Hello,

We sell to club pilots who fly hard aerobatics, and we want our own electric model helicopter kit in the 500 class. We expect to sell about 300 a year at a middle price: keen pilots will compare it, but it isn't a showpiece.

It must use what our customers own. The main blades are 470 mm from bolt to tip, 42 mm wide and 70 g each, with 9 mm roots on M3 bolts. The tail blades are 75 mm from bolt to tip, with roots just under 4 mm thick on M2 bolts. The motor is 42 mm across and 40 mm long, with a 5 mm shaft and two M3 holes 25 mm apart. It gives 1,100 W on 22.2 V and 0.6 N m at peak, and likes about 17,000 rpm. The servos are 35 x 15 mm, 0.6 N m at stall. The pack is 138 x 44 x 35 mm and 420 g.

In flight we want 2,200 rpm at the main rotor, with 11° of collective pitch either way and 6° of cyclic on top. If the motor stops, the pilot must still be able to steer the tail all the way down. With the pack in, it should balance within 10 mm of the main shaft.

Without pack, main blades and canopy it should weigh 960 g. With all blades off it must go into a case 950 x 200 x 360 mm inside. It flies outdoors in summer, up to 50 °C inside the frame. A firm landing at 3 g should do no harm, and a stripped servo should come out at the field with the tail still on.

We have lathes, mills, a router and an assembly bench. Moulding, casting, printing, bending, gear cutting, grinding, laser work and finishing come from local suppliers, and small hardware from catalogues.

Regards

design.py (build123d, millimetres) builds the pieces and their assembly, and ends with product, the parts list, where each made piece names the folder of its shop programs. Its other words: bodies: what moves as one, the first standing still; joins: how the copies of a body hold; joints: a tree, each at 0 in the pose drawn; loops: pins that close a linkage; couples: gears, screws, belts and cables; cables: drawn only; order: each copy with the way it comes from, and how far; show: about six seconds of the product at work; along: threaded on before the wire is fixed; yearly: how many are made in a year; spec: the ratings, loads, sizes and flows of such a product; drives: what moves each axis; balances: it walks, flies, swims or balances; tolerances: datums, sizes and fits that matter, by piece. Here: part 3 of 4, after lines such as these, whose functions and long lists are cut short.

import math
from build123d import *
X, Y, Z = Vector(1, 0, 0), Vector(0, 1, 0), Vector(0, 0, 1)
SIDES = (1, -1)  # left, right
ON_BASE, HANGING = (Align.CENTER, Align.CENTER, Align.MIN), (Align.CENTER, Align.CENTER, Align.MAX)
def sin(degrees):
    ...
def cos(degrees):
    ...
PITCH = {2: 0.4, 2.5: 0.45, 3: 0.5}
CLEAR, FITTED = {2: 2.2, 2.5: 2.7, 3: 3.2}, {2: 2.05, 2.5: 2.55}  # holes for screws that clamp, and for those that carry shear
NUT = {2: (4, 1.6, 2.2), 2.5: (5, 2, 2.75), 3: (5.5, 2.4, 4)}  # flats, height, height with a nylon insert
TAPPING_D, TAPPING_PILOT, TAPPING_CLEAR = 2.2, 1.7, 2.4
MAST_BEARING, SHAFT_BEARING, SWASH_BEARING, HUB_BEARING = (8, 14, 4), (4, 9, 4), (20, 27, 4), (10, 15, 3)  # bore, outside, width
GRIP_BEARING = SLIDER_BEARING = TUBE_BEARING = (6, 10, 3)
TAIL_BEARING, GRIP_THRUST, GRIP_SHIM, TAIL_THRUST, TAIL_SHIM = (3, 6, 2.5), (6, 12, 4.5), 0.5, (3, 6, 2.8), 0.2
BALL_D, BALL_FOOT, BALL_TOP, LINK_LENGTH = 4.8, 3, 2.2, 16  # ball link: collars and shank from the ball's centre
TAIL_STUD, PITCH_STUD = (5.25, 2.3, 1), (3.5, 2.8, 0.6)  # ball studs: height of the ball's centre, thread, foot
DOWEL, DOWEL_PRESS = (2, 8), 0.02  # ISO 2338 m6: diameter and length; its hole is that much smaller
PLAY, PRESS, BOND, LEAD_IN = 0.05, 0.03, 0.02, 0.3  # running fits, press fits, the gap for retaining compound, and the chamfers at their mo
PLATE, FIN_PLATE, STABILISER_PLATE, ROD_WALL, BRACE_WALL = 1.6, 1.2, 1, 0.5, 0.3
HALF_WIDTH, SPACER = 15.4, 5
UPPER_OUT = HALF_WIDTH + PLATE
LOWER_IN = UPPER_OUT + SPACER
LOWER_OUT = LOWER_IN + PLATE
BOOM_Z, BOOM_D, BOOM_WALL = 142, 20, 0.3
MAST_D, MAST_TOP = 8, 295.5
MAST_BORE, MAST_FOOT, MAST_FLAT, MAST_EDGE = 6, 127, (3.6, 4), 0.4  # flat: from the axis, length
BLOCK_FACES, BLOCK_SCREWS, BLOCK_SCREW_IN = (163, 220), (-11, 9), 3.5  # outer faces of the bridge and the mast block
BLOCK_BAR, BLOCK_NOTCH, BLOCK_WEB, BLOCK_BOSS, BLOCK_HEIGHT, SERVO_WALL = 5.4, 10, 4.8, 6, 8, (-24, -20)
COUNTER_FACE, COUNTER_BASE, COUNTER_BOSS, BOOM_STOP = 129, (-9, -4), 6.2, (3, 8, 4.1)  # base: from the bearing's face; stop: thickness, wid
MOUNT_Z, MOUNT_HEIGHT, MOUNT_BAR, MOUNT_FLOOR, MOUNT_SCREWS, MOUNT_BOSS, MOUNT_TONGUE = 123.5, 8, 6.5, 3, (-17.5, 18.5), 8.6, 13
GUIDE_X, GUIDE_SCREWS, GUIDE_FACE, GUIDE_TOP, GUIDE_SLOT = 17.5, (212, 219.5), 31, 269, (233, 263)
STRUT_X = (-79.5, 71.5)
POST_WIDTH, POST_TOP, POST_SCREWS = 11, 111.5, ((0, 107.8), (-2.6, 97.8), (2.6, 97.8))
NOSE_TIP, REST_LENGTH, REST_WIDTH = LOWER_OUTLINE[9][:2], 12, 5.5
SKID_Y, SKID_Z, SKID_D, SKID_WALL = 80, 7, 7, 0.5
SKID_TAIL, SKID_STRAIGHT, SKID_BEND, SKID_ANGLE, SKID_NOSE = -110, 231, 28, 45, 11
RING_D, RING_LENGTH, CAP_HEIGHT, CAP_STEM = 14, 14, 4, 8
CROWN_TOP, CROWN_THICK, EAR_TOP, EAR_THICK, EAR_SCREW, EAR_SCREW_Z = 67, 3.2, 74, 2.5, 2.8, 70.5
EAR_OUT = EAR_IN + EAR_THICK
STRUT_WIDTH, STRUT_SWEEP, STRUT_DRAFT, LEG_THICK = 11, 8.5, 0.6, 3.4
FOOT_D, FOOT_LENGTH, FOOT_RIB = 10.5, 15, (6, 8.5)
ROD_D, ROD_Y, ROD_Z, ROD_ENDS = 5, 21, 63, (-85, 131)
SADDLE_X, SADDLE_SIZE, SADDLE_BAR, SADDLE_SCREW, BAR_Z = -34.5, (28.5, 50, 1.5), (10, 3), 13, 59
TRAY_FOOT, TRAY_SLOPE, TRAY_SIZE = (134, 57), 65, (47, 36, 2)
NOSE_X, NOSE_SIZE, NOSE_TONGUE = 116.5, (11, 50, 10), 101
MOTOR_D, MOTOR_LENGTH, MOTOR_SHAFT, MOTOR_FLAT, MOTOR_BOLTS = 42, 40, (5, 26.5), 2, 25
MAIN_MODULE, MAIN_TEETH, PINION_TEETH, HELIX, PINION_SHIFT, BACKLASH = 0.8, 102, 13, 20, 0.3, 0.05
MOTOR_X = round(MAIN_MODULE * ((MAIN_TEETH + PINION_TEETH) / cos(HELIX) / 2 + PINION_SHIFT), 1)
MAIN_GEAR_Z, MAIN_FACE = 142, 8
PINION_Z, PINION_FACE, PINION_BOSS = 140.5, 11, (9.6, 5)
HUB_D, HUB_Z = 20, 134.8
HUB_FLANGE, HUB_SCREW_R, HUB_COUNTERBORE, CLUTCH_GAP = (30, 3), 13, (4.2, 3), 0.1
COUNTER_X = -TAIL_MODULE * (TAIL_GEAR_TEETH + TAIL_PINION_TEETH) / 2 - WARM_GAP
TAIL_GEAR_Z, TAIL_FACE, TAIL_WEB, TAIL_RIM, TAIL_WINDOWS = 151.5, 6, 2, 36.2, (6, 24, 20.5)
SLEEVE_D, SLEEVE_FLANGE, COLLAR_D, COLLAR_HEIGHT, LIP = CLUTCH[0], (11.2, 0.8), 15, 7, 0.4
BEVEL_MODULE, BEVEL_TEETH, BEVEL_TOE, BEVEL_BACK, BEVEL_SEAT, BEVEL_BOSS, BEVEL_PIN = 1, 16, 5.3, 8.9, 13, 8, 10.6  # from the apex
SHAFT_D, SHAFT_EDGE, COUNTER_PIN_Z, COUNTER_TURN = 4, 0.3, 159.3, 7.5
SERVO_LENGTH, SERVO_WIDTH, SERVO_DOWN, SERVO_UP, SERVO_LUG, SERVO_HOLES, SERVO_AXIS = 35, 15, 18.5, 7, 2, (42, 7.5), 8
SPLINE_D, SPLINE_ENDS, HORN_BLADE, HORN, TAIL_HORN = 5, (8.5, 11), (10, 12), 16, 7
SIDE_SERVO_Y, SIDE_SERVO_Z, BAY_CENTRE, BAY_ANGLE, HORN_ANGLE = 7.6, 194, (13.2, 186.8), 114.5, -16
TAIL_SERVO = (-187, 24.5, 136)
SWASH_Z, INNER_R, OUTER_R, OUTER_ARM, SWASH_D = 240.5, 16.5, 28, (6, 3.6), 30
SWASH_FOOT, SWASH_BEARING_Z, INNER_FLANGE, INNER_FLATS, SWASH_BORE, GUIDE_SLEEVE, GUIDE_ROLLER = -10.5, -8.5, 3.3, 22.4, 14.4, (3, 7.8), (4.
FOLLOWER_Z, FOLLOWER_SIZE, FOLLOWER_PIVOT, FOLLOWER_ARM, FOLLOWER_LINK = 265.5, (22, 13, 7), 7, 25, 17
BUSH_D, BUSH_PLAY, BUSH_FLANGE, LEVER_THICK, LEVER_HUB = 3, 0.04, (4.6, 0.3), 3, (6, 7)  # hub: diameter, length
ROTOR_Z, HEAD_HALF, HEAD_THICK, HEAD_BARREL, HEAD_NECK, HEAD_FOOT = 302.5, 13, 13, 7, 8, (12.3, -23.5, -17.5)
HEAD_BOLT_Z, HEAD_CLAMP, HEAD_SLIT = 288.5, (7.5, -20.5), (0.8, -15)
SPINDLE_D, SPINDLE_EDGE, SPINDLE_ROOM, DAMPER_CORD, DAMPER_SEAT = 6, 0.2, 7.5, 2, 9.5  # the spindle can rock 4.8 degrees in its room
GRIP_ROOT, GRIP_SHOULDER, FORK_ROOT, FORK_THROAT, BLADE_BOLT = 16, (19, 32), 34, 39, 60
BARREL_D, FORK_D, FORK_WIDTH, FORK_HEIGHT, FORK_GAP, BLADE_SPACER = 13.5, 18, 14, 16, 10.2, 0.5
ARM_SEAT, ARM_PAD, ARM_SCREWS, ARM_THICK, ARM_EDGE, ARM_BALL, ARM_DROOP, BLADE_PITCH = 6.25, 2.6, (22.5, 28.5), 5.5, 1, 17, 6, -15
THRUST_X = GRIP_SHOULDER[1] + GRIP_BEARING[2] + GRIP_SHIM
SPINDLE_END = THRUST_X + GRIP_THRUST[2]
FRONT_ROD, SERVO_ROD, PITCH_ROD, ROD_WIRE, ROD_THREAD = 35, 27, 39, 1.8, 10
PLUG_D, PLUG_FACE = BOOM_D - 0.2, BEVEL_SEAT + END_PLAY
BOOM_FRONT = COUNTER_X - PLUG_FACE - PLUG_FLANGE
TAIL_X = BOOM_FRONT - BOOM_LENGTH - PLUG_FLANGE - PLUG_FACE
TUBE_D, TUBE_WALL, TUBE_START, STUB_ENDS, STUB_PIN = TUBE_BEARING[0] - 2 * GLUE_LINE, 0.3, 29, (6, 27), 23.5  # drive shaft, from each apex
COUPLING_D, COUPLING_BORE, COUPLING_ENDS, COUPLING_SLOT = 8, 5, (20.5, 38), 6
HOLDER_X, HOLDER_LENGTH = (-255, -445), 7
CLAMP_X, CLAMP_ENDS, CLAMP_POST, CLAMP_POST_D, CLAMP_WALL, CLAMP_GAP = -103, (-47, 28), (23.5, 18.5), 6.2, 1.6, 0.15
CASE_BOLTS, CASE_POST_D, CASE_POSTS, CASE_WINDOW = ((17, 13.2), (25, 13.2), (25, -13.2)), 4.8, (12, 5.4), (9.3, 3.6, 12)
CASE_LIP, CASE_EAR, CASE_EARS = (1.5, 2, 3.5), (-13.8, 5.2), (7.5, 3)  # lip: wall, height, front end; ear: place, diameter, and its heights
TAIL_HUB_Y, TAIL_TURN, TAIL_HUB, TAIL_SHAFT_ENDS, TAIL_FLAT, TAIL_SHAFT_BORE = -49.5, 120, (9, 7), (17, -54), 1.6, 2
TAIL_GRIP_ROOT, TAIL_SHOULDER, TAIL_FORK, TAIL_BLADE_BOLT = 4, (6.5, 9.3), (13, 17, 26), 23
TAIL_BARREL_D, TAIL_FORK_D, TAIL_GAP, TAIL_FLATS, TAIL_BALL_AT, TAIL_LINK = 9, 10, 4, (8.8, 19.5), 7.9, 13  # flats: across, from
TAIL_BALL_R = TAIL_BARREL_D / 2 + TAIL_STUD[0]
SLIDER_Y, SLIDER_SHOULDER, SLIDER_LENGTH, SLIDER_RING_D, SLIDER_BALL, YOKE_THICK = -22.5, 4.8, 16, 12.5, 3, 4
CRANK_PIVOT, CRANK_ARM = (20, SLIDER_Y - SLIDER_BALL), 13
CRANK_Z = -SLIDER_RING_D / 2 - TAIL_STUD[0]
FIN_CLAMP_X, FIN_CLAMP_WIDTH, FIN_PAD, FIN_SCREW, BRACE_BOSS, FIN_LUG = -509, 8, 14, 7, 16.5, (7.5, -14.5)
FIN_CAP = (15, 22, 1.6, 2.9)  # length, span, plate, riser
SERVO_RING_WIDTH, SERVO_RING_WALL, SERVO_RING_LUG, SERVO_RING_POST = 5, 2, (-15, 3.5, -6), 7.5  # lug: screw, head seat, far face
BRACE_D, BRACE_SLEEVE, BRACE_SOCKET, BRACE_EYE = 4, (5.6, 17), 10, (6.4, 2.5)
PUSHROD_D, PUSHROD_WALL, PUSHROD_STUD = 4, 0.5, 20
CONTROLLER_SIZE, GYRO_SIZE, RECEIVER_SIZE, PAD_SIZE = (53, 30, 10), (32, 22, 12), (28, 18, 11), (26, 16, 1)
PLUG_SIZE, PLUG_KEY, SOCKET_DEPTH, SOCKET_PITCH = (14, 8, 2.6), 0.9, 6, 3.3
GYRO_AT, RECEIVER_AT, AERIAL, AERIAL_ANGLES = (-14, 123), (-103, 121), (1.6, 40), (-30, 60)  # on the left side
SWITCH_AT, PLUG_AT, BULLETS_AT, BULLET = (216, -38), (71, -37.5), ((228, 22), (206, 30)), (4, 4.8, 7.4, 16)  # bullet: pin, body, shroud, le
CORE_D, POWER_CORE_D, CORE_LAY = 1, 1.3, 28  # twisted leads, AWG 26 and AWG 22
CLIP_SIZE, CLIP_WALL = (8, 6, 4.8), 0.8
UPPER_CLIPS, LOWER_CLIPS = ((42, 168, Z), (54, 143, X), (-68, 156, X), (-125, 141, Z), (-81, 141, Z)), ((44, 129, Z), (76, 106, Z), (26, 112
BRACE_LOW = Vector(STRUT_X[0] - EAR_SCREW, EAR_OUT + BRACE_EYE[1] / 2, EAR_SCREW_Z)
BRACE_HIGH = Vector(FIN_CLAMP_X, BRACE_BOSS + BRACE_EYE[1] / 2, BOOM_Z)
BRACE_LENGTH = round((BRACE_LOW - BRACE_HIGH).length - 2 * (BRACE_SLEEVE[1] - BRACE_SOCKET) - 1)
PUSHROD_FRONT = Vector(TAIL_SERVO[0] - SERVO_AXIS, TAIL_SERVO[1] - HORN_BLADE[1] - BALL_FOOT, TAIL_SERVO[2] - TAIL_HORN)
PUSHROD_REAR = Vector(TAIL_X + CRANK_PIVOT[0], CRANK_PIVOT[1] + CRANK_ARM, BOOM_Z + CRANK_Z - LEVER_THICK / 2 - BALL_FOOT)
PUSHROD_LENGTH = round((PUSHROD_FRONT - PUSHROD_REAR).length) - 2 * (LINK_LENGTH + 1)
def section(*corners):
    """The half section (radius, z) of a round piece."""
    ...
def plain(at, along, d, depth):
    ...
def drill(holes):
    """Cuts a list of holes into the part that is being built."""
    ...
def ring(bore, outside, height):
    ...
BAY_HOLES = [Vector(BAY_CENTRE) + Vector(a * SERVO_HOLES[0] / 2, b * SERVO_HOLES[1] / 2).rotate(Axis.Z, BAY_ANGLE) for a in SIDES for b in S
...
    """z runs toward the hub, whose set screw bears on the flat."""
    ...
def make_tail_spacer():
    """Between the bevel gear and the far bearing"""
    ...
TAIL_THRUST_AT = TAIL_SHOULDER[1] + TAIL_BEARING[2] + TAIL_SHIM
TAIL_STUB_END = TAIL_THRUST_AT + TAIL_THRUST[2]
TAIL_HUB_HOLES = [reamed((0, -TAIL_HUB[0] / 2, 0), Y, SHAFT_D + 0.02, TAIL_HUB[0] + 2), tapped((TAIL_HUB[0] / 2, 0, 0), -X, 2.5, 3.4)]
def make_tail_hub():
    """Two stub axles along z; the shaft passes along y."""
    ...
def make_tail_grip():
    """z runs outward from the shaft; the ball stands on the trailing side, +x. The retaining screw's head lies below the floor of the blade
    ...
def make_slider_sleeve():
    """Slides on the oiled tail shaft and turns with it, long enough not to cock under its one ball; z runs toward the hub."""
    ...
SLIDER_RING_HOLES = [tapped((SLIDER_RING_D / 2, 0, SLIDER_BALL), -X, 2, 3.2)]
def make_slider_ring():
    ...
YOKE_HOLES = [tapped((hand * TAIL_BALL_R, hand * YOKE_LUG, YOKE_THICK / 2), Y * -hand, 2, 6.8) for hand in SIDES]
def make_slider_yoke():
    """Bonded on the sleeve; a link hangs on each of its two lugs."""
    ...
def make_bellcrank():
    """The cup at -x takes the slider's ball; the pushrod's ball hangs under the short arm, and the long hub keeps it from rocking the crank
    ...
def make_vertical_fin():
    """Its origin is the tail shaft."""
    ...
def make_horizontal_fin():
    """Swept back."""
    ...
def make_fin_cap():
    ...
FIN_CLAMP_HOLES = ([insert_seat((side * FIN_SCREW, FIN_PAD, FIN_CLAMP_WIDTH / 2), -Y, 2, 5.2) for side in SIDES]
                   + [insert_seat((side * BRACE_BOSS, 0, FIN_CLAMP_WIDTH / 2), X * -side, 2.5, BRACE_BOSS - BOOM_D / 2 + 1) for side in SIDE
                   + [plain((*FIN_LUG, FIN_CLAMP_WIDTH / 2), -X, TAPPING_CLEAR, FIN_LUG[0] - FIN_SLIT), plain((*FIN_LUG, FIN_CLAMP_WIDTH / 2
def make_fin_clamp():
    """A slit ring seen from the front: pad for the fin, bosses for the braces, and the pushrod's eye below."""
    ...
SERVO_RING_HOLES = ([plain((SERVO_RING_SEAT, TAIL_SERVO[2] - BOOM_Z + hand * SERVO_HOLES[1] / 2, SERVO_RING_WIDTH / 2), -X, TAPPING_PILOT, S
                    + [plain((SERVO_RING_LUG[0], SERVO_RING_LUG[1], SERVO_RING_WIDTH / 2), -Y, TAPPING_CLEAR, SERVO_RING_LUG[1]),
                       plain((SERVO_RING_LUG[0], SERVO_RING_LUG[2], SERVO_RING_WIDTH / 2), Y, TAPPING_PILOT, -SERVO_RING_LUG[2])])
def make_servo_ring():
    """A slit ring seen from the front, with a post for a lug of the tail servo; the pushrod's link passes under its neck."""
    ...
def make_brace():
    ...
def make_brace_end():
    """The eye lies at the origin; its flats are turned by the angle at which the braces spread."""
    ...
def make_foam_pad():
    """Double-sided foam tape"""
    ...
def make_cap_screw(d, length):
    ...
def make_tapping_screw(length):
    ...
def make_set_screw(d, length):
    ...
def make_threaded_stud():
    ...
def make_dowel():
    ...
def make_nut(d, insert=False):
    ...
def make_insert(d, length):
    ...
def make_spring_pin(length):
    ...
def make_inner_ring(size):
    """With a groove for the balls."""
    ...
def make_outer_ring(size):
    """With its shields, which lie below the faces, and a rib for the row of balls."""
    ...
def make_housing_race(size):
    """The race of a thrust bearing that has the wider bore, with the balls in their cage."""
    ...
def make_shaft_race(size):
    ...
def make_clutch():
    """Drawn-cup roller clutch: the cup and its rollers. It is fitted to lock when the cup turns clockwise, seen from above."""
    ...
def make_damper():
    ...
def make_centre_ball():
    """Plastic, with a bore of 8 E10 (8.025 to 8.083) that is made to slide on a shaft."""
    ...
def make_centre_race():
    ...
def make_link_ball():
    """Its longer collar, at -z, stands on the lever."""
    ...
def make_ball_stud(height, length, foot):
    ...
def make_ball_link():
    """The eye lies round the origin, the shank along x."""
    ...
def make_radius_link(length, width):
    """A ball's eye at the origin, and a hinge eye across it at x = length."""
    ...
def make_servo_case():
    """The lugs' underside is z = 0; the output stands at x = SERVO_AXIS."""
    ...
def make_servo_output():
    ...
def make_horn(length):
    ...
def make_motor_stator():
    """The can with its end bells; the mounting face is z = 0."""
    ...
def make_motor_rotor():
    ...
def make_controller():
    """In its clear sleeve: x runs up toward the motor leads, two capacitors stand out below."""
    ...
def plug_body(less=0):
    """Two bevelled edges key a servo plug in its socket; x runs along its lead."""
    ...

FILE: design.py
def sockets(size, end, count):
    """Where plugs stand in a row in the front (1) or rear (-1) end of a case."""
    return [Plane((end * ((size[0] + PLUG_SIZE[0]) / 2 - SOCKET_DEPTH), (k - (count - 1) / 2) * SOCKET_PITCH, size[2] / 2), x_dir=X * end, z_dir=Y).location for k in range(count)]


GYRO_SOCKETS, RECEIVER_SOCKETS = sockets(GYRO_SIZE, -1, 4) + sockets(GYRO_SIZE, 1, 3), sockets(RECEIVER_SIZE, 1, 5)


def make_electronics(size, places, aerials=()):
    """A case with keyed sockets; its aerials stand out in stiff sleeves, square to each other"""
    socket = plug_body(PRESS)
    with BuildPart() as case:
        with BuildSketch():
            RectangleRounded(*size[:2], 2)
        extrude(amount=size[2])
        with Locations(*places):
            add(socket, mode=Mode.SUBTRACT)
        for angle in aerials:
            with Locations((4 * sin(angle) - 4, 0, size[2] - 1.5)):
                Cylinder(AERIAL[0] / 2, AERIAL[1], rotation=(0, angle, 0), align=ON_BASE)
    return case.part


def make_switch():
    """Stands on the end of its face plate; the lever points to +x."""
    with BuildPart() as switch:
        with BuildSketch(Plane.YZ):
            with Locations((0, 9.5)):
                RectangleRounded(9, 19, 2)
        extrude(amount=0.8)
        with Locations((-2.5, 0, 9.5)):
            Box(5, 7, 13)
        with Locations((3.5, 0, 11)):
            Box(6, 3, 4)
    return switch.part


def make_servo_plug():
    """Its lead leaves at +x."""
    body = plug_body()
    with BuildPart() as plug:
        add(body)
        with Locations((-3, 0, -PLUG_SIZE[2] / 2)):
            with GridLocations(0, 2.54, 1, 3):
                Box(4, 1.5, 1, mode=Mode.SUBTRACT)
    return plug.part


def make_cable_clip():
    """Stuck on with z = 0; leads run along y under its hook."""
    width, length, height = CLIP_SIZE
    with BuildPart() as clip:
        Box(*CLIP_SIZE, align=ON_BASE)
        with Locations((0, 0, height / 2)):
            Box(width - 2 * CLIP_WALL, length, height - 2 * CLIP_WALL, mode=Mode.SUBTRACT)
        with Locations((width / 2, 0, CLIP_WALL)):
            Box(2 * CLIP_WALL, length, CLIP_WALL, align=ON_BASE, mode=Mode.SUBTRACT)
    return clip.part


def make_battery_plug():
    """Plus is a pin and minus a socket, so that the pack fits one way only"""
    pin, body, _, half = (size / 2 for size in BULLET)
    with BuildPart() as plug:
        revolve(section((0, 0), (body, 0), (body, half), (pin, half), (pin, 2 * half - 1.5, 1), (0, 2 * half - 1.5)), Axis.Z)
    return plug.part


def make_battery_socket():
    pin, body, _, length = BULLET
    with BuildPart() as socket:
        Cylinder(body / 2, length - 1.5, align=ON_BASE)
        drill([plain((0, 0, length / 2), Z, pin, length)])
    return socket.part


def make_shroud(male):
    """Covers a contact all round; a socket's shroud enters a plug's."""
    _, body, outside, half = (size / 2 for size in BULLET)
    mouth = [(outside, 2 * half), (body + 0.65, 2 * half), (body + 0.65, half), (body, half)] if male else [(outside, half), (body + 0.6, half), (body + 0.6, 2 * half), (body, 2 * half)]
    with BuildPart() as shroud:
        revolve(section((body, 0), (outside, 0, 0.8), *mouth), Axis.Z)
    return shroud.part


# ---------------------------------------------------------------- where things stand

def place(origin, z=Z, x=None):
    return Plane(origin, x_dir=x, z_dir=z).location


def point(frame, x=0, y=0, z=0):
    return (frame * Pos(x, y, z)).position

def way(frame, axis=Z):
    return point(frame, *axis) - frame.position


def on_plates(places, y):
    """Frames on both sides of the frame that look outward, the left ones first."""
    return [place((x, side * y, z), Y * side) for side in SIDES for x, z in places]


def in_hole(frame, hole, out=0):
    """The frame of a screw or pin in a hole of a piece, so far out from its mouth."""
    return frame * place(Vector(hole["at"]) - Vector(hole["along"]) * out, -Vector(hole["along"]))


def link_end(ball, toward):
    """The frame of a link's eye on a ball, its shank pointing at a place."""
    shank = (toward - ball.position).normalized()
    return place(ball.position, way(ball) - shank * way(ball).dot(shank), shank)


def rod_between(a, b, length):
    along = (b.position - a.position).normalized()
    return place((a.position + b.position) / 2 - along * length / 2, along)


FLIP = Rot(180, 0, 0)
BRIDGE, MAST_BLOCK, COUNTER_BLOCK = Pos(0, 0, BLOCK_FACES[0]), Pos(0, 0, BLOCK_FACES[1]) * FLIP, Pos(COUNTER_X, 0, COUNTER_FACE)
MAST_BEARINGS = [BRIDGE, MAST_BLOCK, Pos(0, 0, MOUNT_Z + MOUNT_HEIGHT) * FLIP]
MOTOR = Pos(MOTOR_X, 0, MOUNT_Z)
PINION = Pos(MOTOR_X, 0, PINION_Z) * Rot(0, 0, 180)
MAIN_GEAR = Rot(0, 0, 180 / MAIN_TEETH)
COLLAR = Pos(0, 0, BLOCK_FACES[1]) * Rot(0, 0, 135)
STRUTS = [Pos(x, 0, 0) for x in STRUT_X]
SKIDS = [Pos(SKID_TAIL, side * SKID_Y, SKID_Z) for side in SIDES]
NOSE = Pos(NOSE_X, 0, ROD_Z)
TRAY = place((TRAY_FOOT[0], 0, TRAY_FOOT[1]), TRAY_OUT, TRAY_UP)
GYRO_SEAT, RECEIVER_SEAT = (place((x, y, z), Y, X) for (x, z), y in ((GYRO_AT, LOWER_OUT), (RECEIVER_AT, UPPER_OUT)))
GYRO, RECEIVER = (seat * Pos(0, 0, PAD_SIZE[2]) for seat in (GYRO_SEAT, RECEIVER_SEAT))
CLIPS = [place((x, y, z), Y, across) for clips, y in ((UPPER_CLIPS, UPPER_OUT), (LOWER_CLIPS, LOWER_OUT)) for x, z, across in clips]
# Plugs: left, right and tail servo, bus, front servo, throttle and second supply in the stabiliser; bus in the receiver; the data lead's on the floor
PLUGS = [GYRO * socket for socket in GYRO_SOCKETS] + [RECEIVER * RECEIVER_SOCKETS[-1], Pos(*PLUG_AT, PLUG_SIZE[2] / 2) * FLIP]
BULLETS = [place((x, y, BULLET[2] / 2), X) for x, y in BULLETS_AT]

# Servos: front, left, right, tail
SERVOS = [place((BAY_CENTRE[0], UPPER_OUT + SERVO_LUG, BAY_CENTRE[1]), -Y, (cos(BAY_ANGLE), 0, sin(BAY_ANGLE))),
          *[place((SERVO_WALL[0] - SERVO_LUG, side * SIDE_SERVO_Y, SIDE_SERVO_Z), X, Z) for side in SIDES], place(TAIL_SERVO, -Y, -X)]
HORNS = [place(point(servo, SERVO_AXIS), way(servo), arm) for servo, arm in zip(SERVOS, [v * cos(HORN_ANGLE) + Z * sin(HORN_ANGLE) for v in (X, Y, -Y)] + [-Z])]
HORN_BALLS = [horn * Pos(length, 0, HORN_BLADE[1] + BALL_FOOT) for horn, length in zip(HORNS, (HORN, HORN, HORN, TAIL_HORN))]
LUG_HOLES = [Pos(a * SERVO_HOLES[0] / 2, b * SERVO_HOLES[1] / 2) * FLIP for a in SIDES for b in SIDES]

# Head: the first of each pair belongs to the front grip
SWASH = Pos(0, 0, SWASH_Z)
HEAD = Pos(0, 0, ROTOR_Z)
HALVES = [Rot(0, 0, 0), Rot(0, 0, 180)]
OUTER_BALLS = [in_hole(SWASH, hole, BALL_FOOT) for hole in OUTER_RING_HOLES]
INNER_BALLS = [in_hole(SWASH, hole, BALL_FOOT) for hole in INNER_RING_HOLES]
FOLLOWER_BALLS, PITCH_BALLS = INNER_BALLS[0::2], INNER_BALLS[3:0:-2]
BLADES = [HEAD * half * Rot(-BLADE_PITCH, 0, 0) for half in HALVES]
GRIPS = [blade * place((0, 0, 0), X, -Z) for blade in BLADES]
ARMS = [blade * Pos(ARM_MIDDLE, 0, 0) * Rot(0, -ARM_DROOP, 0) * Pos(-ARM_MIDDLE, 0, 0) for blade in BLADES]
ARM_BALLS = [in_hole(arm, GRIP_ARM_HOLES[2], PITCH_STUD[0]) for arm in ARMS]
FOLLOWER_SPAN = Vector(INNER_R + FOLLOWER_PIVOT, 0, SWASH_Z - FOLLOWER_Z)
FOLLOWER_LIFT = math.degrees(math.acos((FOLLOWER_ARM ** 2 + FOLLOWER_SPAN.length ** 2 - FOLLOWER_LINK ** 2) / (2 * FOLLOWER_ARM * FOLLOWER_SPAN.length)))
FOLLOWER_SEATS = [in_hole(Pos(0, 0, FOLLOWER_Z), hole) for hole in FOLLOWER_HOLES[:2]]
FOLLOWER_ARMS = [half * place(point(FOLLOWER_SEATS[0], z=BUSH_FLANGE[1] + LEVER_THICK), -Y, FOLLOWER_SPAN.rotate(Axis.Y, -FOLLOWER_LIFT)) for half in HALVES]
KNEES = [point(arm, FOLLOWER_ARM, 0, FOLLOWER_REACH + BUSH_FLANGE[1] + LEVER_HUB[1] / 2) for arm in FOLLOWER_ARMS]

# Tail drive: bevel gears on the countershaft, at both ends of the drive shaft, and on the tail shaft
APEXES = [Vector(COUNTER_X, 0, BOOM_Z), Vector(TAIL_X, 0, BOOM_Z)]
COUNTER = Pos(COUNTER_X, 0, 0) * Rot(0, 0, COUNTER_TURN)
SHAFT_TOOTH = (-Z).rotate(Axis.X, -COUNTER_TURN - 180 / BEVEL_TEETH)
TAIL_SPAN, TAIL_CHORD = Vector(cos(TAIL_TURN), 0, sin(TAIL_TURN)), Vector(sin(TAIL_TURN), 0, -cos(TAIL_TURN))
BEVELS = [COUNTER * Pos(0, 0, BOOM_Z) * FLIP, place(APEXES[0], -X, SHAFT_TOOTH), place(APEXES[1], X, SHAFT_TOOTH), place(APEXES[1], -Y, TAIL_CHORD)]
TAIL_PINION = COUNTER * Pos(0, 0, TAIL_GEAR_Z)
TUBE = BEVELS[1] * Pos(0, 0, TUBE_START)
SHAFT_BEARINGS = [COUNTER_BLOCK * FLIP, BRIDGE * Pos(COUNTER_X, 0), *[bevel * Pos(0, 0, PLUG_FACE) for bevel in BEVELS[1:3]], *[place(APEXES[1] + out * BEVEL_SEAT, out) for out in (-Y, Y)]]
HOLDERS = [place((x, 0, BOOM_Z), X) for x in HOLDER_X]
CASES = [place(APEXES[1], Y * side, X) for side in SIDES]
TAIL_HALVES = [place(APEXES[1] + Y * TAIL_HUB_Y, TAIL_SPAN * half, TAIL_CHORD * half) for half in SIDES]
TAIL_BALLS = [half * place((TAIL_BALL_R, 0, TAIL_BALL_AT), X) for half in TAIL_HALVES]
TAIL_KNEES = [ball.position + Y * TAIL_LINK for ball in TAIL_BALLS]
SLIDER = place(APEXES[1] + Y * SLIDER_Y, -Y, TAIL_CHORD)
SLIDER_RING = place(SLIDER.position, -Y, -Z)
SLIDER_STUD = in_hole(SLIDER_RING, SLIDER_RING_HOLES[0], TAIL_STUD[0])
CRANK_BUSH = in_hole(CASES[1], TAIL_CASE_HOLES[0])
YOKE = SLIDER * Pos(0, 0, SLIDER_LENGTH - YOKE_THICK)
LEVER_PIVOTS = [*FOLLOWER_SEATS, CRANK_BUSH, *[in_hole(arm, FOLLOWER_ARM_HOLES[0]) for arm in FOLLOWER_ARMS]]
LINK_PIVOTS = [in_hole(YOKE, hole) for hole in YOKE_HOLES]
CRANK = Pos(APEXES[1] + Vector(*CRANK_PIVOT, CRANK_Z - LEVER_THICK / 2))
CRANK_BALL = place(PUSHROD_REAR, -Z)
FIN_CLAMP = place((FIN_CLAMP_X - FIN_CLAMP_WIDTH / 2, 0, BOOM_Z), X, Y)
FIN_SEAT = Pos(FIN_CLAMP_X, 0, BOOM_Z + FIN_PAD)
SERVO_RINGS = [place((TAIL_SERVO[0] + (a * SERVO_HOLES[0] - SERVO_RING_WIDTH) / 2, 0, BOOM_Z), X, Y) for a in SIDES]
BRACE_EYES = [[place((p.X, side * p.Y, p.Z), Y * side) for p in (BRACE_LOW, BRACE_HIGH)] for side in SIDES]

# Rods with a ball at each end: front, left and right servo, two pitch links, pushrod
LINKS = list(zip([*HORN_BALLS[:3], *PITCH_BALLS, HORN_BALLS[3]], [*OUTER_BALLS, *ARM_BALLS, CRANK_BALL]))
BORED_ENDS = [ends for pair in LINKS[:3] + LINKS[5:] for ends in (pair, pair[::-1])] + LINKS[3:5]  # all but the grip arms', whose slim studs let the links swing 38 degrees


def brace_end(eye, other, out):
    along = (other.position - eye.position).normalized()
    return place(eye.position, along, (way(eye) - along * way(eye).dot(along)) * out)


if __name__ == "__main__":
    upper_plate, lower_plate, pack_rest, lever_bush, coupling = make_upper_plate(), make_lower_plate(), make_pack_rest(), make_lever_bush(), make_drive_coupling()
    canopy_post, strut, skid, skid_ring, skid_cap, subframe_rod = make_canopy_post(), make_strut(), make_skid(), make_skid_ring(), make_skid_cap(), make_subframe_rod()
    follower_arm, pivot_bush, damper_spacer, blade_grip, grip_arm = make_follower_arm(), make_pivot_bush(), make_damper_spacer(), make_blade_grip(), make_grip_arm()
    blade_spacer, servo_rod, pitch_rod, bevel_gear, drive_stub = make_blade_spacer(), make_servo_rod(), make_pitch_rod(), make_bevel_gear(), make_drive_stub()
    holder, boom_plug, boom_clamp, tail_grip, servo_ring = make_bearing_holder(), make_boom_plug(), make_boom_clamp(), make_tail_grip(), make_servo_ring()
    brace, brace_fitting, foam_pad, plug = make_brace(), make_brace_end(), make_foam_pad(), make_servo_plug()
    m2 = {length: make_cap_screw(2, length) for length in (5, 6, 8, 10, 12, 16, 22)}
    m25 = {length: make_cap_screw(2.5, length) for length in (4, 8, 14, 18, 22, 40)}
    m3 = {length: make_cap_screw(3, length) for length in (8, 25)}
    tapping, long_tapping, pushrod_stud, clip = make_tapping_screw(6.5), make_tapping_screw(9.5), make_threaded_stud(), make_cable_clip()
    small_set_screw, long_set_screw, set_screw, canopy_stud = make_set_screw(2.5, 3), make_set_screw(2.5, 5), make_set_screw(3, 3), make_set_screw(2.5, CANOPY_STUD[0])
    nut, lock_nut, gear_pin, dowel = make_nut(2), {d: make_nut(d, True) for d in NUT}, make_spring_pin(8), make_dowel()
    sizes = (MAST_BEARING, SHAFT_BEARING, SWASH_BEARING, HUB_BEARING, GRIP_BEARING, TAIL_BEARING)
    inner, outer = {size: make_inner_ring(size) for size in sizes}, {size: make_outer_ring(size) for size in sizes}
    servo_case, servo_output, horn, ball_link, link_ball = make_servo_case(), make_servo_output(), make_horn(HORN), make_ball_link(), make_link_ball()
    follower_link, tail_link, damper = make_radius_link(FOLLOWER_LINK, LEVER_HUB[1]), make_radius_link(TAIL_LINK, LEVER_THICK), make_damper()
    stud, pitch_stud, nose_insert, brace_insert, insert = make_ball_stud(*TAIL_STUD), make_ball_stud(*PITCH_STUD), make_insert(2.5, 3), make_insert(2.5, 5), make_insert(2, 4)
    housing_race, shaft_race = ({size: make(size) for size in (GRIP_THRUST, TAIL_THRUST)} for make in (make_housing_race, make_shaft_race))
    spacer, thrust_shim, tail_shim, washer = ring(CLEAR[3], 6, SPACER), ring(8, 10, GRIP_SHIM), ring(5, 6, TAIL_SHIM), ring(CLEAR[3], 9, 0.8)
    hub_bearings = [Pos(0, 0, HUB_Z + z) for z in (0, HUB_LENGTH - HUB_BEARING[2])]
    tube_bearings = [frame * Pos(0, 0, -TUBE_BEARING[2] / 2) for frame in HOLDERS]
    grip_bearings = [grip * Pos(0, 0, z) for grip in GRIPS for z in (GRIP_ROOT, GRIP_SHOULDER[1])]
    tail_bearings = [half * Pos(0, 0, z) for half in TAIL_HALVES for z in (TAIL_GRIP_ROOT, TAIL_SHOULDER[1])]
    stubs = [frame * Pos(0, 0, STUB_ENDS[0]) for frame in BEVELS[1:3]]
    carrier, pushrod = Pos(0, 0, CARRIER_Z), rod_between(*LINKS[5], PUSHROD_LENGTH)
    assembly = Compound(children=[
        *[place((0, y, 0), -Y, X) * upper_plate for y in (UPPER_OUT, -HALF_WIDTH)],  # Upper plate
        *[place((0, y, 0), -Y, X) * lower_plate for y in (LOWER_OUT, -LOWER_IN)],  # Lower plate
        *[place((0, y, 0), -Y, X) * pack_rest for y in (LOWER_IN, REST_WIDTH - LOWER_IN)],  # Pack rest
        MAST_BLOCK * make_mast_block(),  # Mast block-1
        BRIDGE * make_bearing_bridge(),  # Bearing bridge-1
        COUNTER_BLOCK * make_countershaft_block(),  # Countershaft block-1
        MOTOR * make_motor_mount(),  # Motor mount-1
        place((STRUT_X[0] - POST_WIDTH / 2, 0, CROWN_TOP), X, Y) * make_rear_post(),  # Rear post-1
        Pos(STRUT_X[1], 0, CROWN_TOP) * make_front_block(),  # Front block-1
        Pos(GUIDE_X, 0, GUIDE_SCREWS[0]) * make_swash_guide(),  # Swash guide-1
        *[frame * canopy_post for frame in on_plates(BLOCK_SCREWS_AT[3:], UPPER_OUT)],  # Canopy post
        *[frame * canopy_stud for frame in on_plates(BLOCK_SCREWS_AT[3:], UPPER_OUT + CANOPY_STUD[1])],  # Canopy stud
        *[frame * m25[8] for frame in on_plates(BLOCK_SCREWS_AT[:3] + COUNTER_SCREWS_AT[:3], UPPER_OUT)],  # Frame screw
        *[frame * tapping for frame in on_plates(TAPPING_AT, UPPER_OUT)],  # Plate screw
        *[frame * spacer for frame in on_plates(SPACERS_AT, UPPER_OUT)],  # Spacer
        *[frame * m25[14] for frame in on_plates(SPACERS_AT, LOWER_OUT)],  # Spacer screw
        *[frame * strut for frame in STRUTS],  # Strut
        *[frame * long_tapping for frame in on_plates([(STRUT_X[0] + EAR_SCREW, EAR_SCREW_Z), *LOWER_HOLES[TAPPING_CLEAR]], EAR_OUT)],  # Strut screw
        *[frame * skid for frame in SKIDS],  # Skid
        *[in_hole(frame, hole) * long_set_screw for frame in STRUTS for hole in STRUT_HOLES[4:]],  # Skid set screw
        *[place((x + STRUT_SWEEP + a * (FOOT_LENGTH + RING_LENGTH) / 2, side * SKID_Y, SKID_Z), X) * skid_ring for x, a in zip(STRUT_X, (-1, 1)) for side in SIDES],  # Skid ring
        *[frame * end * skid_cap for end in (place((0, 0, 0), -X), place(SKID_TIP, SKID_WAY)) for frame in SKIDS],  # Skid cap
        *[place((ROD_ENDS[0], side * ROD_Y, ROD_Z), X) * subframe_rod for side in SIDES],  # Subframe rod
        Pos(SADDLE_X, 0, ROD_Z + ROD_D / 2) * make_saddle(),  # Saddle-1
        place((SADDLE_X - SADDLE_BAR[0] / 2, 0, BAR_Z), X, Y) * make_saddle_bar(),  # Saddle bar-1
        *[place((SADDLE_X, side * SADDLE_SCREW, BAR_Z), -Z) * m2[8] for side in SIDES],  # Saddle screw
        NOSE * make_nose_tray(),  # Nose tray-1
        *[in_hole(NOSE, hole) * nose_insert for hole in NOSE_HOLES[2:]],  # Nose insert
        *[Pos(NOSE_X, side * ROD_Y, ROD_Z + ROD_D / 2 + 4) * m25[4] for side in SIDES],  # Nose screw
        MOTOR * make_motor_stator(),  # Motor stator-1
        MOTOR * Rot(0, 0, 180) * make_motor_rotor(),  # Motor rotor-1
        *[MOTOR * Pos(0, a * MOTOR_BOLTS / 2, MOUNT_FLOOR) * m3[8] for a in SIDES],  # Motor screw
        PINION * make_motor_pinion(),  # Motor pinion-1
        in_hole(PINION, PINION_HOLES[0], MOTOR_FLAT + 3 - PINION_BOSS[0] / 2) * small_set_screw,  # Pinion set screw-1
        MAIN_GEAR * Pos(0, 0, MAIN_GEAR_Z) * make_main_gear(),  # Main gear-1
        MAIN_GEAR * Pos(0, 0, HUB_Z) * make_clutch_hub(),  # Clutch hub-1
        Pos(0, 0, HUB_Z + CLUTCH_AT) * make_clutch(),  # One-way bearing-1
        *[frame * inner[HUB_BEARING] for frame in hub_bearings],  # Hub bearing inner
        *[frame * outer[HUB_BEARING] for frame in hub_bearings],  # Hub bearing outer
        *[MAIN_GEAR * Pos(x, y, MAIN_GEAR_Z + HUB_COUNTERBORE[1]) * FLIP * m2[8] for x, y in HUB_SCREWS],  # Gear screw
        Pos(0, 0, SLEEVE_Z) * make_clutch_sleeve(),  # Clutch sleeve-1
        carrier * FLIP * make_tail_drive_gear(),  # Tail drive gear-1
        carrier * make_gear_carrier(),  # Gear carrier-1
        *[carrier * Pos(x, y, -TAIL_WEB) * FLIP * m2[6] for x, y in CARRIER_SCREWS],  # Carrier screw
        in_hole(carrier, CARRIER_HOLES[4]) * m25[22],  # Cross bolt-1
        Pos(0, 0, MAST_FOOT) * make_mast(),  # Mast-1
        *[frame * inner[MAST_BEARING] for frame in MAST_BEARINGS],  # Mast bearing inner
        *[frame * outer[MAST_BEARING] for frame in MAST_BEARINGS],  # Mast bearing outer
        COLLAR * make_mast_collar(),  # Mast collar-1
        *[in_hole(COLLAR, hole, (MAST_D - COLLAR_D) / 2 + 3) * set_screw for hole in COLLAR_HOLES],  # Mast set screw
        *[frame * servo_case for frame in SERVOS],  # Servo case
        *[frame * servo_output for frame in HORNS],  # Servo output
        *[frame * horn for frame in HORNS[:3]],  # Servo horn
        HORNS[3] * make_horn(TAIL_HORN),  # Tail horn-1
        *[frame * Pos(0, 0, HORN_BLADE[1]) * m2[5] for frame in HORNS],  # Horn screw
        *[frame * hole * m2[6] for frame in SERVOS[:3] for hole in LUG_HOLES],  # Servo screw
        *[SERVOS[3] * hole * long_tapping for hole in LUG_HOLES],  # Tail servo screw
        *[place((p.X, HALF_WIDTH, p.Y), -Y, X) * nut for p in BAY_HOLES],  # Servo nut
        *[link_end(a, b.position) * ball_link for a, b in BORED_ENDS],  # Ball link
        *[ball * link_ball for ball, _ in BORED_ENDS],  # Link ball
        *[link_end(b, a.position) * ball_link for a, b in LINKS[3:5]],  # Pitch link
        *[ball * pitch_stud for ball in ARM_BALLS],  # Pitch ball
        rod_between(*LINKS[0], FRONT_ROD) * make_front_rod(),  # Front rod-1
        *[rod_between(*pair, SERVO_ROD) * servo_rod for pair in LINKS[1:3]],  # Servo rod
        *[rod_between(*pair, PITCH_ROD) * pitch_rod for pair in LINKS[3:5]],  # Pitch rod
        pushrod * make_pushrod(),  # Pushrod-1
        *[in_hole(pushrod, hole, PUSHROD_STUD / 2) * pushrod_stud for hole in PUSHROD_HOLES],  # Pushrod stud
        *[ball * (Pos(0, 0, -BALL_FOOT - 2) * FLIP if k else Pos(0, 0, BALL_TOP)) * m2[10] for k, ball in enumerate(HORN_BALLS)],  # Horn ball screw
        *[ball * (Pos(0, 0, BALL_TOP) if k else Pos(0, 0, -BALL_FOOT - 2) * FLIP) * nut for k, ball in enumerate(HORN_BALLS)],  # Horn ball nut

        *[ball * Pos(0, 0, BALL_TOP) * m2[8] for ball in OUTER_BALLS[1:] + FOLLOWER_BALLS + PITCH_BALLS + [CRANK_BALL]],  # Ball screw
        SWASH * make_swash_outer_ring(),  # Swash outer ring-1
        SWASH * make_swash_inner_ring(),  # Swash inner ring-1
        SWASH * Pos(0, 0, SWASH_BEARING_Z) * inner[SWASH_BEARING],  # Swash bearing inner-1
        SWASH * Pos(0, 0, SWASH_BEARING_Z) * outer[SWASH_BEARING],  # Swash bearing outer-1
        SWASH * make_centre_ball(),  # Centre ball-1
        SWASH * make_centre_race(),  # Centre race-1
        OUTER_BALLS[0] * Pos(0, 0, BALL_TOP) * make_guide_sleeve(),  # Guide sleeve-1
        place((GUIDE_FACE, 0, SWASH_Z), X) * make_guide_roller(),  # Guide roller-1
        OUTER_BALLS[0] * Pos(0, 0, BALL_TOP + GUIDE_SLEEVE[1]) * m2[16],  # Guide screw-1
        Pos(0, 0, FOLLOWER_Z) * make_follower_base(),  # Follower base-1
        in_hole(Pos(0, 0, FOLLOWER_Z), FOLLOWER_HOLES[2], MAST_FLAT[0] + 3 - FOLLOWER_SIZE[1] / 2) * set_screw,  # Mast set screw-3
        *[frame * follower_arm for frame in FOLLOWER_ARMS],  # Follower arm
        *[frame * lever_bush for frame in LEVER_PIVOTS + [in_hole(pushrod, hole, BUSH_FLANGE[1]) * FLIP for hole in PUSHROD_HOLES]],  # Lever bush
        *[frame * Pos(0, 0, LEVER_BUSH) * m2[12] for frame in LEVER_PIVOTS],  # Lever screw
        *[frame * pivot_bush for frame in LINK_PIVOTS],  # Pivot bush
        *[frame * Pos(0, 0, PIVOT_BUSH) * m2[8] for frame in LINK_PIVOTS],  # Pivot screw
        *[link_end(ball, knee) * follower_link for ball, knee in zip(FOLLOWER_BALLS, KNEES)],  # Follower link
        *[ball * link_ball for ball in FOLLOWER_BALLS],  # Follower ball
        HEAD * make_head_hub(),  # Head hub-1
        HEAD * Pos(0, 0, HEAD_BARREL) * make_head_button(),  # Head button-1
        HEAD * Pos(0, 0, HEAD_BARREL + BUTTON_STUD[1]) * make_set_screw(3, BUTTON_STUD[0]),  # Button stud-1
        in_hole(HEAD, HEAD_HOLES[3]) * m25[18],  # Head bolt-1
        place((0, HEAD_THICK / 2, HEAD_BOLT_Z), Y) * lock_nut[2.5],  # Head nut-1
        *[in_hole(HEAD, hole) * m2[10] for hole in HEAD_HOLES[4::2]],  # Head clamp screw
        HEAD * place((-SPINDLE_END, 0, 0), X) * make_spindle(),  # Spindle-1
        *[grip * Pos(0, 0, HEAD_HALF - k * DAMPER_CORD) * damper for grip in GRIPS for k in (1.5, 0.5)],  # Damper
        *[grip * Pos(0, 0, HEAD_HALF) * damper_spacer for grip in GRIPS],  # Damper spacer
        *[grip * blade_grip for grip in GRIPS],  # Blade grip
        *[frame * inner[GRIP_BEARING] for frame in grip_bearings],  # Grip bearing inner
        *[frame * outer[GRIP_BEARING] for frame in grip_bearings],  # Grip bearing outer
        *[grip * Pos(0, 0, THRUST_X - GRIP_SHIM) * thrust_shim for grip in GRIPS],  # Thrust shim
        *[grip * Pos(0, 0, THRUST_X) * housing_race[GRIP_THRUST] for grip in GRIPS],  # Thrust bearing inner
        *[grip * Pos(0, 0, THRUST_X) * shaft_race[GRIP_THRUST] for grip in GRIPS],  # Thrust bearing outer
        *[grip * Pos(0, 0, SPINDLE_END) * washer for grip in GRIPS],  # Spindle washer
        *[grip * Pos(0, 0, SPINDLE_END + 0.8) * m3[8] for grip in GRIPS],  # Spindle screw
        *[arm * grip_arm for arm in ARMS],  # Grip arm
        *[in_hole(arm, hole) * m2[5] for arm in ARMS for hole in GRIP_ARM_HOLES[:2]],  # Arm screw
        *[blade * Pos(BLADE_BOLT, 0, z) * blade_spacer for blade in BLADES for z in (-FORK_GAP / 2, FORK_GAP / 2 - BLADE_SPACER)],  # Blade spacer
        *[blade * Pos(BLADE_BOLT, 0, FORK_HEIGHT / 2) * m3[25] for blade in BLADES],  # Blade bolt
        *[blade * Pos(BLADE_BOLT, 0, -FORK_HEIGHT / 2) * FLIP * lock_nut[3] for blade in BLADES],  # Blade nut
        COUNTER * Pos(0, 0, COUNTER_FOOT) * make_countershaft(),  # Countershaft-1
        TAIL_PINION * make_tail_pinion(),  # Tail pinion-1
        *[frame * bevel_gear for frame in BEVELS],  # Bevel gear
        *[in_hole(frame, BEVEL_HOLES[0], -BEVEL_BOSS) * gear_pin for frame in BEVELS],  # Gear pin
        in_hole(TAIL_PINION, TAIL_PINION_HOLES[0], -BEVEL_BOSS) * gear_pin,  # Gear pin-5
        *[frame * inner[SHAFT_BEARING] for frame in SHAFT_BEARINGS],  # Shaft bearing inner
        *[frame * outer[SHAFT_BEARING] for frame in SHAFT_BEARINGS],  # Shaft bearing outer
        TUBE * make_drive_tube(),  # Drive tube-1
        *[frame * Pos(0, 0, COUPLING_ENDS[0]) * coupling for frame in BEVELS[1:3]],  # Drive coupling
        *[frame * drive_stub for frame in stubs],  # Drive stub
        *[in_hole(frame, STUB_HOLES[1], -(COUPLING_BORE + DOWEL[1]) / 2) * dowel for frame in stubs],  # Drive pin
        *[frame * inner[TUBE_BEARING] for frame in tube_bearings],  # Tube bearing inner
        *[frame * outer[TUBE_BEARING] for frame in tube_bearings],  # Tube bearing outer
        *[frame * holder for frame in HOLDERS],  # Bearing holder
        *[frame * boom_plug for frame in SHAFT_BEARINGS[2:4]],  # Boom plug
        place((BOOM_FRONT, 0, BOOM_Z), -X, Z) * make_boom(),  # Boom-1
        *[place((CLAMP_X, 0, BOOM_Z), Y * side, X) * boom_clamp for side in SIDES],  # Boom clamp
        *[frame * m25[40] for frame in on_plates(CLAMP_BOLTS_AT, UPPER_OUT)[4:]],  # Boom bolt
        *[frame * lock_nut[2.5] for frame in on_plates(CLAMP_BOLTS_AT, UPPER_OUT)[:4]],  # Boom nut
        CASES[0] * make_tail_case_left(),  # Tail case left-1
        CASES[1] * make_tail_case_right(),  # Tail case right-1
        CASES[1] * Pos(CASE_EAR[0], 0, CASE_EARS[1]) * long_tapping,  # Case screw-1
        CASES[1] * Pos(0, 0, -CASE_POSTS[0] - FIN_PLATE) * make_vertical_fin(),  # Vertical fin-1
        *[CASES[1] * Pos(x, z, CASE_POSTS[1]) * m2[22] for x, z in CASE_BOLTS],  # Case bolt
        *[CASES[1] * Pos(x, z, -CASE_POSTS[0] - FIN_PLATE) * FLIP * lock_nut[2] for x, z in CASE_BOLTS],  # Case nut
        BEVELS[3] * Pos(0, 0, -TAIL_SHAFT_ENDS[0]) * make_tail_shaft(),  # Tail shaft-1
        BEVELS[3] * Pos(0, 0, -BEVEL_SEAT) * make_tail_spacer(),  # Tail spacer-1
        TAIL_HALVES[0] * make_tail_hub(),  # Tail hub-1
        in_hole(TAIL_HALVES[0], TAIL_HUB_HOLES[1], TAIL_FLAT + 3 - TAIL_HUB[0] / 2) * small_set_screw,  # Hub set screw-1
        *[half * tail_grip for half in TAIL_HALVES],  # Tail grip
        *[frame * inner[TAIL_BEARING] for frame in tail_bearings],  # Tail bearing inner
        *[frame * outer[TAIL_BEARING] for frame in tail_bearings],  # Tail bearing outer
        *[half * Pos(0, 0, TAIL_THRUST_AT - TAIL_SHIM) * tail_shim for half in TAIL_HALVES],  # Tail shim
        *[half * Pos(0, 0, TAIL_THRUST_AT) * housing_race[TAIL_THRUST] for half in TAIL_HALVES],  # Tail thrust bearing inner
        *[half * Pos(0, 0, TAIL_THRUST_AT) * shaft_race[TAIL_THRUST] for half in TAIL_HALVES],  # Tail thrust bearing outer
        *[half * Pos(0, 0, TAIL_STUB_END) * m2[5] for half in TAIL_HALVES],  # Tail grip screw
        *[place(point(half, z=TAIL_BLADE_BOLT) - Y * TAIL_FLATS[0] / 2, -Y) * m2[12] for half in TAIL_HALVES],  # Tail blade bolt
        *[place(point(half, z=TAIL_BLADE_BOLT) + Y * TAIL_FLATS[0] / 2, Y) * lock_nut[2] for half in TAIL_HALVES],  # Tail blade nut
        *[link_end(ball, knee) * tail_link for ball, knee in zip(TAIL_BALLS, TAIL_KNEES)],  # Tail link
        *[ball * stud for ball in TAIL_BALLS],  # Tail ball
        SLIDER * make_slider_sleeve(),  # Slider sleeve-1
        SLIDER * Pos(0, 0, SLIDER_SHOULDER) * inner[SLIDER_BEARING],  # Slider bearing inner-1
        SLIDER * Pos(0, 0, SLIDER_SHOULDER) * outer[SLIDER_BEARING],  # Slider bearing outer-1
        SLIDER_RING * make_slider_ring(),  # Slider ring-1
        SLIDER_STUD * stud,  # Slider ball-1
        YOKE * make_slider_yoke(),  # Slider yoke-1
        CRANK_BUSH * insert,  # Crank insert-1
        CRANK * make_bellcrank(),  # Bellcrank-1
        FIN_CLAMP * make_fin_clamp(),  # Fin clamp-1
        *[in_hole(FIN_CLAMP, hole) * insert for hole in FIN_CLAMP_HOLES[:2]],  # Fin insert
        *[in_hole(FIN_CLAMP, hole) * brace_insert for hole in FIN_CLAMP_HOLES[2:4]],  # Brace insert
        in_hole(FIN_CLAMP, FIN_CLAMP_HOLES[4]) * long_tapping,  # Fin clamp screw-1
        FIN_SEAT * make_horizontal_fin(),  # Horizontal fin-1
        FIN_SEAT * Pos(0, 0, STABILISER_PLATE) * make_fin_cap(),  # Fin cap-1
        *[FIN_SEAT * Pos(0, side * FIN_SCREW, STABILISER_PLATE + sum(FIN_CAP[2:])) * m2[10] for side in SIDES],  # Fin screw
        *[frame * servo_ring for frame in SERVO_RINGS],  # Servo ring
        *[in_hole(frame, SERVO_RING_HOLES[2]) * long_tapping for frame in SERVO_RINGS],  # Ring screw
        *[rod_between(*eyes, BRACE_LENGTH) * brace for eyes in BRACE_EYES],  # Brace
        *[brace_end(a, b, out) * brace_fitting for low, high in BRACE_EYES for a, b, out in ((low, high, -1), (high, low, 1))],  # Brace end
        *[low * Pos(0, 0, BRACE_EYE[1] / 2) * m25[22] for low, high in BRACE_EYES],  # Lower brace screw
        *[low * Pos(0, 0, POST_ARCH[0][0] - BRACE_LOW.Y) * FLIP * lock_nut[2.5] for low, high in BRACE_EYES],  # Brace nut
        *[high * Pos(0, 0, BRACE_EYE[1] / 2) * m25[8] for low, high in BRACE_EYES],  # Upper brace screw
        *[frame * foam_pad for frame in (TRAY * Pos(CONTROLLER_SIZE[0] / 2, 0), GYRO_SEAT, RECEIVER_SEAT)],  # Foam pad
        TRAY * Pos(0, 0, PAD_SIZE[2]) * make_controller(),  # Speed controller-1
        GYRO * make_electronics(GYRO_SIZE, GYRO_SOCKETS),  # Stabiliser-1
        RECEIVER * make_electronics(RECEIVER_SIZE, RECEIVER_SOCKETS, AERIAL_ANGLES),  # Receiver-1
        *[frame * clip for frame in CLIPS],  # Cable clip
        Pos(SWITCH_AT) * make_switch(),  # Switch-1
        *[frame * plug for frame in PLUGS],  # Servo plug
        BULLETS[0] * make_battery_plug(),  # Battery plug-1
        BULLETS[1] * make_battery_socket(),  # Battery socket-1
        BULLETS[0] * make_shroud(True),  # Plug shroud-1
        BULLETS[1] * make_shroud(False),  # Socket shroud-1
    ])


# ---------------------------------------------------------------- the product

def made(name, material, finish, **more):
    return {name: {"folder": name.lower().replace(" ", "_"), "material": material, "finish": finish, **more}}


def bought(what, *names, **more):
    return {name: {"bought": what, **more} for name in names}


def thread(d, start, end, male=False):
    return {"male": male, "d": d, "pitch": PITCH[d], "from": start, "to": end}


def copies(name, *numbers):
    return [f"{name}-{n}" for n in numbers]


def both(name, *numbers):
    """Both rings of bearings."""
    return copies(name + " inner", *numbers) + copies(name + " outer", *numbers)


def one(*names):
    return [name + "-1" for name in names]


def put(names, direction=Z, travel=30, **more):
    return {"put": names, "from": tuple(direction), "travel": travel, **more}


def group(name, first, *steps):
    return {"group": name, "steps": [{"put": first}, *steps]}


def hinge(name, on, at, axis, **more):
    return {"name": name, "type": "hinge", "on": on, "moves": name, "at": tuple(at), "axis": tuple(axis), **more}


def ball_joint(name, on, ball, axis):
    return {"name": name, "type": "ball", "on": on, "moves": name, "at": tuple(ball.position), "axis": tuple(axis)}


def ball_loop(link, body, ball):
    return {"between": [link, body], "type": "ball", "at": tuple(ball.position), "axis": tuple(way(ball))}


def lead(d, finish, *points):
    """A cable on the frame, through points."""
    points = [Vector(p) for p in points]
    ways = [(b - a).normalized() for a, b in zip(points[:1] + points[:-1], points[1:] + points[-1:])]
    return {"d": d, "finish": finish, "through": [["frame", tuple(p), tuple(w)] for p, w in zip(points, ways)]}


def twisted(finishes, *points, d=CORE_D):
    """Cores that wind round each other on their way through points."""
    path = Edge.make_spline([Vector(p) for p in points])
    quarters, across, cores = math.ceil(4 * path.length / CORE_LAY), Y, [[] for _ in finishes]
    for k in range(quarters + 1):
        at, along = path @ (k / quarters), path % (k / quarters)
        across = along.cross(across).normalized()
        for n, core in enumerate(cores):
            core.append(at + across.rotate(Axis((0, 0, 0), along), 360 * n / len(cores)) * d / 2 / sin(180 / len(cores)))
    return [lead(d, finish, *core) for finish, core in zip(finishes, cores)]


def under(clip, x=0, hand=1):
    """Two points of a lead that runs under a clip's hook."""
    return [point(clip, x, hand * y, CLIP_SIZE[2] / 2) for y in (-CLIP_SIZE[1] / 2, CLIP_SIZE[1] / 2)]


LAMINATE = "FR4"
ALUMINIUM, ACETAL, SHAFT_STEEL = "aluminium 6061-T6", "acetal (POM)", "alloy steel 42CrMo4"
CARBON, ANODISED, BLACK, WHITE, ORANGE = "#1a1a1c plastic", "#151517 anodised", "#18181a plastic", "white plastic", "#ff3c1e plastic"
BLACK_SCREW = {"finish": "blackened steel"}
LINK_NAMES = ["front link", "left link", "right link", "front pitch link", "rear pitch link", "pushrod"]
LINK_RODS = one("Front rod") + copies("Servo rod", 1, 2) + copies("Pitch rod", 1, 2) + one("Pushrod")
HORN_NAMES, BLADE_NAMES = ["front servo", "left servo", "right servo", "tail servo"], ["front", "rear"]
HORN_COPIES, PUSHROD_BUSHES = copies("Servo horn", 1, 2, 3) + one("Tail horn"), copies("Lever bush", 6, 7)


def link_ends(k):
    """Eye and ball at the driving and at the driven end of a link."""
    bored = [[f"Ball link-{n}", f"Link ball-{n}"] for n, ends in enumerate(BORED_ENDS, 1) if any(ends[0] is ball for ball in LINKS[k])]
    return bored + [[f"Pitch link-{k - 2}", f"Pitch ball-{k - 2}"]] * (len(bored) == 1)


def link_group(k):
    along = (LINKS[k][1].position - LINKS[k][0].position).normalized()
    return group(LINK_NAMES[k], [LINK_RODS[k]], put(link_ends(k)[0], -along, 12), put(link_ends(k)[1], along, 12))


def servo(n):
    return [f"Servo case-{n}", f"Servo output-{n}"]


def grip_steps(k):
    out, up, side, n, pair = way(BLADES[k], X), way(BLADES[k], Z), way(BLADES[k], -Y), k + 1, (2 * k + 1, 2 * k + 2)
    return [put([f"Damper-{pair[0]}"], out, 35), put([f"Damper-{pair[1]}"], out, 35), put([f"Damper spacer-{n}"], out, 30),
            group(f"grip {n}", [f"Blade grip-{n}"], put(both("Grip bearing", pair[0]), -out, 10), put(both("Grip bearing", pair[1]), out, 45), put([f"Grip arm-{n}"], side, 15),
                  *[put([screw], side, 10) for screw in copies("Arm screw", *pair)]),
            put([f"@grip {n}"], out, 45), put([f"Thrust shim-{n}"], out, 40), put(both("Thrust bearing", n), out, 40), put([f"Spindle washer-{n}"], out, 40),
            put([f"Spindle screw-{n}"], out, 45), put(copies("Blade spacer", *pair), out, 30), put([f"Blade bolt-{n}"], up, 30), put([f"Blade nut-{n}"], -up, 10)]


def tail_grip_steps(k):
    out, n = way(TAIL_HALVES[k]), k + 1
    return [group(f"tail grip {n}", [f"Tail grip-{n}"], put(both("Tail bearing", 2 * k + 1), -out, 8), put(both("Tail bearing", 2 * k + 2), out, 22)),
            put([f"@tail grip {n}"], out, 15), put([f"Tail shim-{n}"], out, 15), put(both("Tail thrust bearing", n), out, 15), put([f"Tail grip screw-{n}"], out, 25),
            put([f"Tail blade bolt-{n}"], -Y, 14), put([f"Tail blade nut-{n}"], Y, 5)]


ROLLER_AT = (GUIDE_FACE + GUIDE_ROLLER[1] / 2, 0, SWASH_Z)
PUSHROD_WAY = (PUSHROD_REAR - PUSHROD_FRONT).normalized()
CONTROLLER_TOP = [point(TRAY, CONTROLLER_SIZE[0], y, z) for y, z in ((-7, 6), (0, 6), (7, 6), (-11.5, 7.7), (-11.5, 4.3))]
PLUG_ENDS = [[point(plug, PLUG_SIZE[0] / 2 + out) for out in (3, 0)] for plug in PLUGS]
RED, BROWN, AMBER, YELLOW = "#c4222a plastic", "#5a3020 plastic", "#e07a28 plastic", "#d9c02a plastic"
SERVO_LEAD = [BLACK] * 3  # minus, plus and signal
UPPER_Y, LOWER_Y, PLUG_Y = UPPER_OUT + CLIP_SIZE[2] / 2, LOWER_OUT + CLIP_SIZE[2] / 2, PLUGS[0].position.Y  # where leads run along the left plates, and into the stabiliser
CONTROLLER_FOOT = [point(TRAY, 0, y, z) for y, z in ((12, 4.5), (-12, 4.5), (10.4, 8.6), (13, 8.6))]

product = {
    "name": "RC 3D helicopter",
    "yearly": 300,
    "pieces": {
        **made("Upper plate", LAMINATE, CARBON), **made("Lower plate", LAMINATE, CARBON), **made("Vertical fin", LAMINATE, CARBON), **made("Horizontal fin", LAMINATE, CARBON),
        **made("Subframe rod", ALUMINIUM, ANODISED), **made("Brace", ALUMINIUM, ANODISED), **made("Pushrod", ALUMINIUM, ANODISED),
        **made("Mast block", ALUMINIUM, ANODISED), **made("Bearing bridge", ALUMINIUM, ANODISED), **made("Countershaft block", ALUMINIUM, ANODISED), **made("Motor mount", ALUMINIUM, ANODISED),
        **made("Rear post", ACETAL, BLACK), **made("Front block", ACETAL, BLACK), **made("Saddle", ACETAL, BLACK),
        **made("Saddle bar", ACETAL, BLACK), **made("Fin clamp", ACETAL, BLACK), **made("Fin cap", ACETAL, BLACK), **made("Servo ring", ACETAL, BLACK),
        **made("Swash guide", "PA12", BLACK), **made("Nose tray", "PA12", BLACK), **made("Tail case left", "PA12", BLACK), **made("Tail case right", "PA12", BLACK),
        **made("Pack rest", "PA12", BLACK), **made("Canopy post", ALUMINIUM, "aluminium"),
        **made("Strut", "PA6", BLACK), **made("Boom clamp", "PA6-GF30", BLACK), **made("Skid", "aluminium 5052-H32", ANODISED),
        **made("Skid ring", "rubber EPDM", ORANGE), **made("Skid cap", "rubber EPDM", ORANGE), **made("Bearing holder", "rubber NBR", "black rubber"),
        **made("Main gear", ACETAL, WHITE), **made("Tail drive gear", ACETAL, WHITE), **made("Tail pinion", ACETAL, WHITE), **made("Bevel gear", ACETAL, WHITE),
        **made("Motor pinion", SHAFT_STEEL, "steel"), **made("Clutch sleeve", "bearing steel 100Cr6", "steel"),
        **made("Clutch hub", ALUMINIUM, ANODISED), **made("Gear carrier", ALUMINIUM, ANODISED), **made("Mast collar", ALUMINIUM, "aluminium"),
        **made("Mast", SHAFT_STEEL, "steel"), **made("Spindle", SHAFT_STEEL, "steel"), **made("Countershaft", SHAFT_STEEL, "steel"), **made("Drive stub", SHAFT_STEEL, "steel"),
        **made("Tail shaft", SHAFT_STEEL, "steel"), **made("Tail hub", SHAFT_STEEL, "blackened steel"), **made("Drive coupling", "aluminium 7075-T6", "aluminium"),
        **made("Swash outer ring", ALUMINIUM, ANODISED), **made("Swash inner ring", ALUMINIUM, ANODISED), **made("Follower base", ALUMINIUM, "aluminium"),
        **made("Follower arm", ALUMINIUM, ANODISED), **made("Head hub", ALUMINIUM, ANODISED),
        **made("Head button", ALUMINIUM, ANODISED), **made("Lever bush", "brass C360", "brass"),
        **made("Blade grip", "aluminium 7075-T6", ANODISED), **made("Grip arm", ALUMINIUM, ANODISED), **made("Blade spacer", "ABS", WHITE),

        **made("Guide roller", ACETAL, BLACK), **made("Damper spacer", ALUMINIUM, "aluminium"), **made("Guide sleeve", "brass C360", "brass"), **made("Pivot bush", "brass C360", "brass"),
        **{k: v for name, length in (("Front rod", FRONT_ROD), ("Servo rod", SERVO_ROD), ("Pitch rod", PITCH_ROD)) for k, v in made(
            name, "stainless steel 304", "stainless steel", threads=[thread(2, (0, 0, 0), (0, 0, ROD_THREAD), True), thread(2, (0, 0, length), (0, 0, length - ROD_THREAD), True)]).items()},
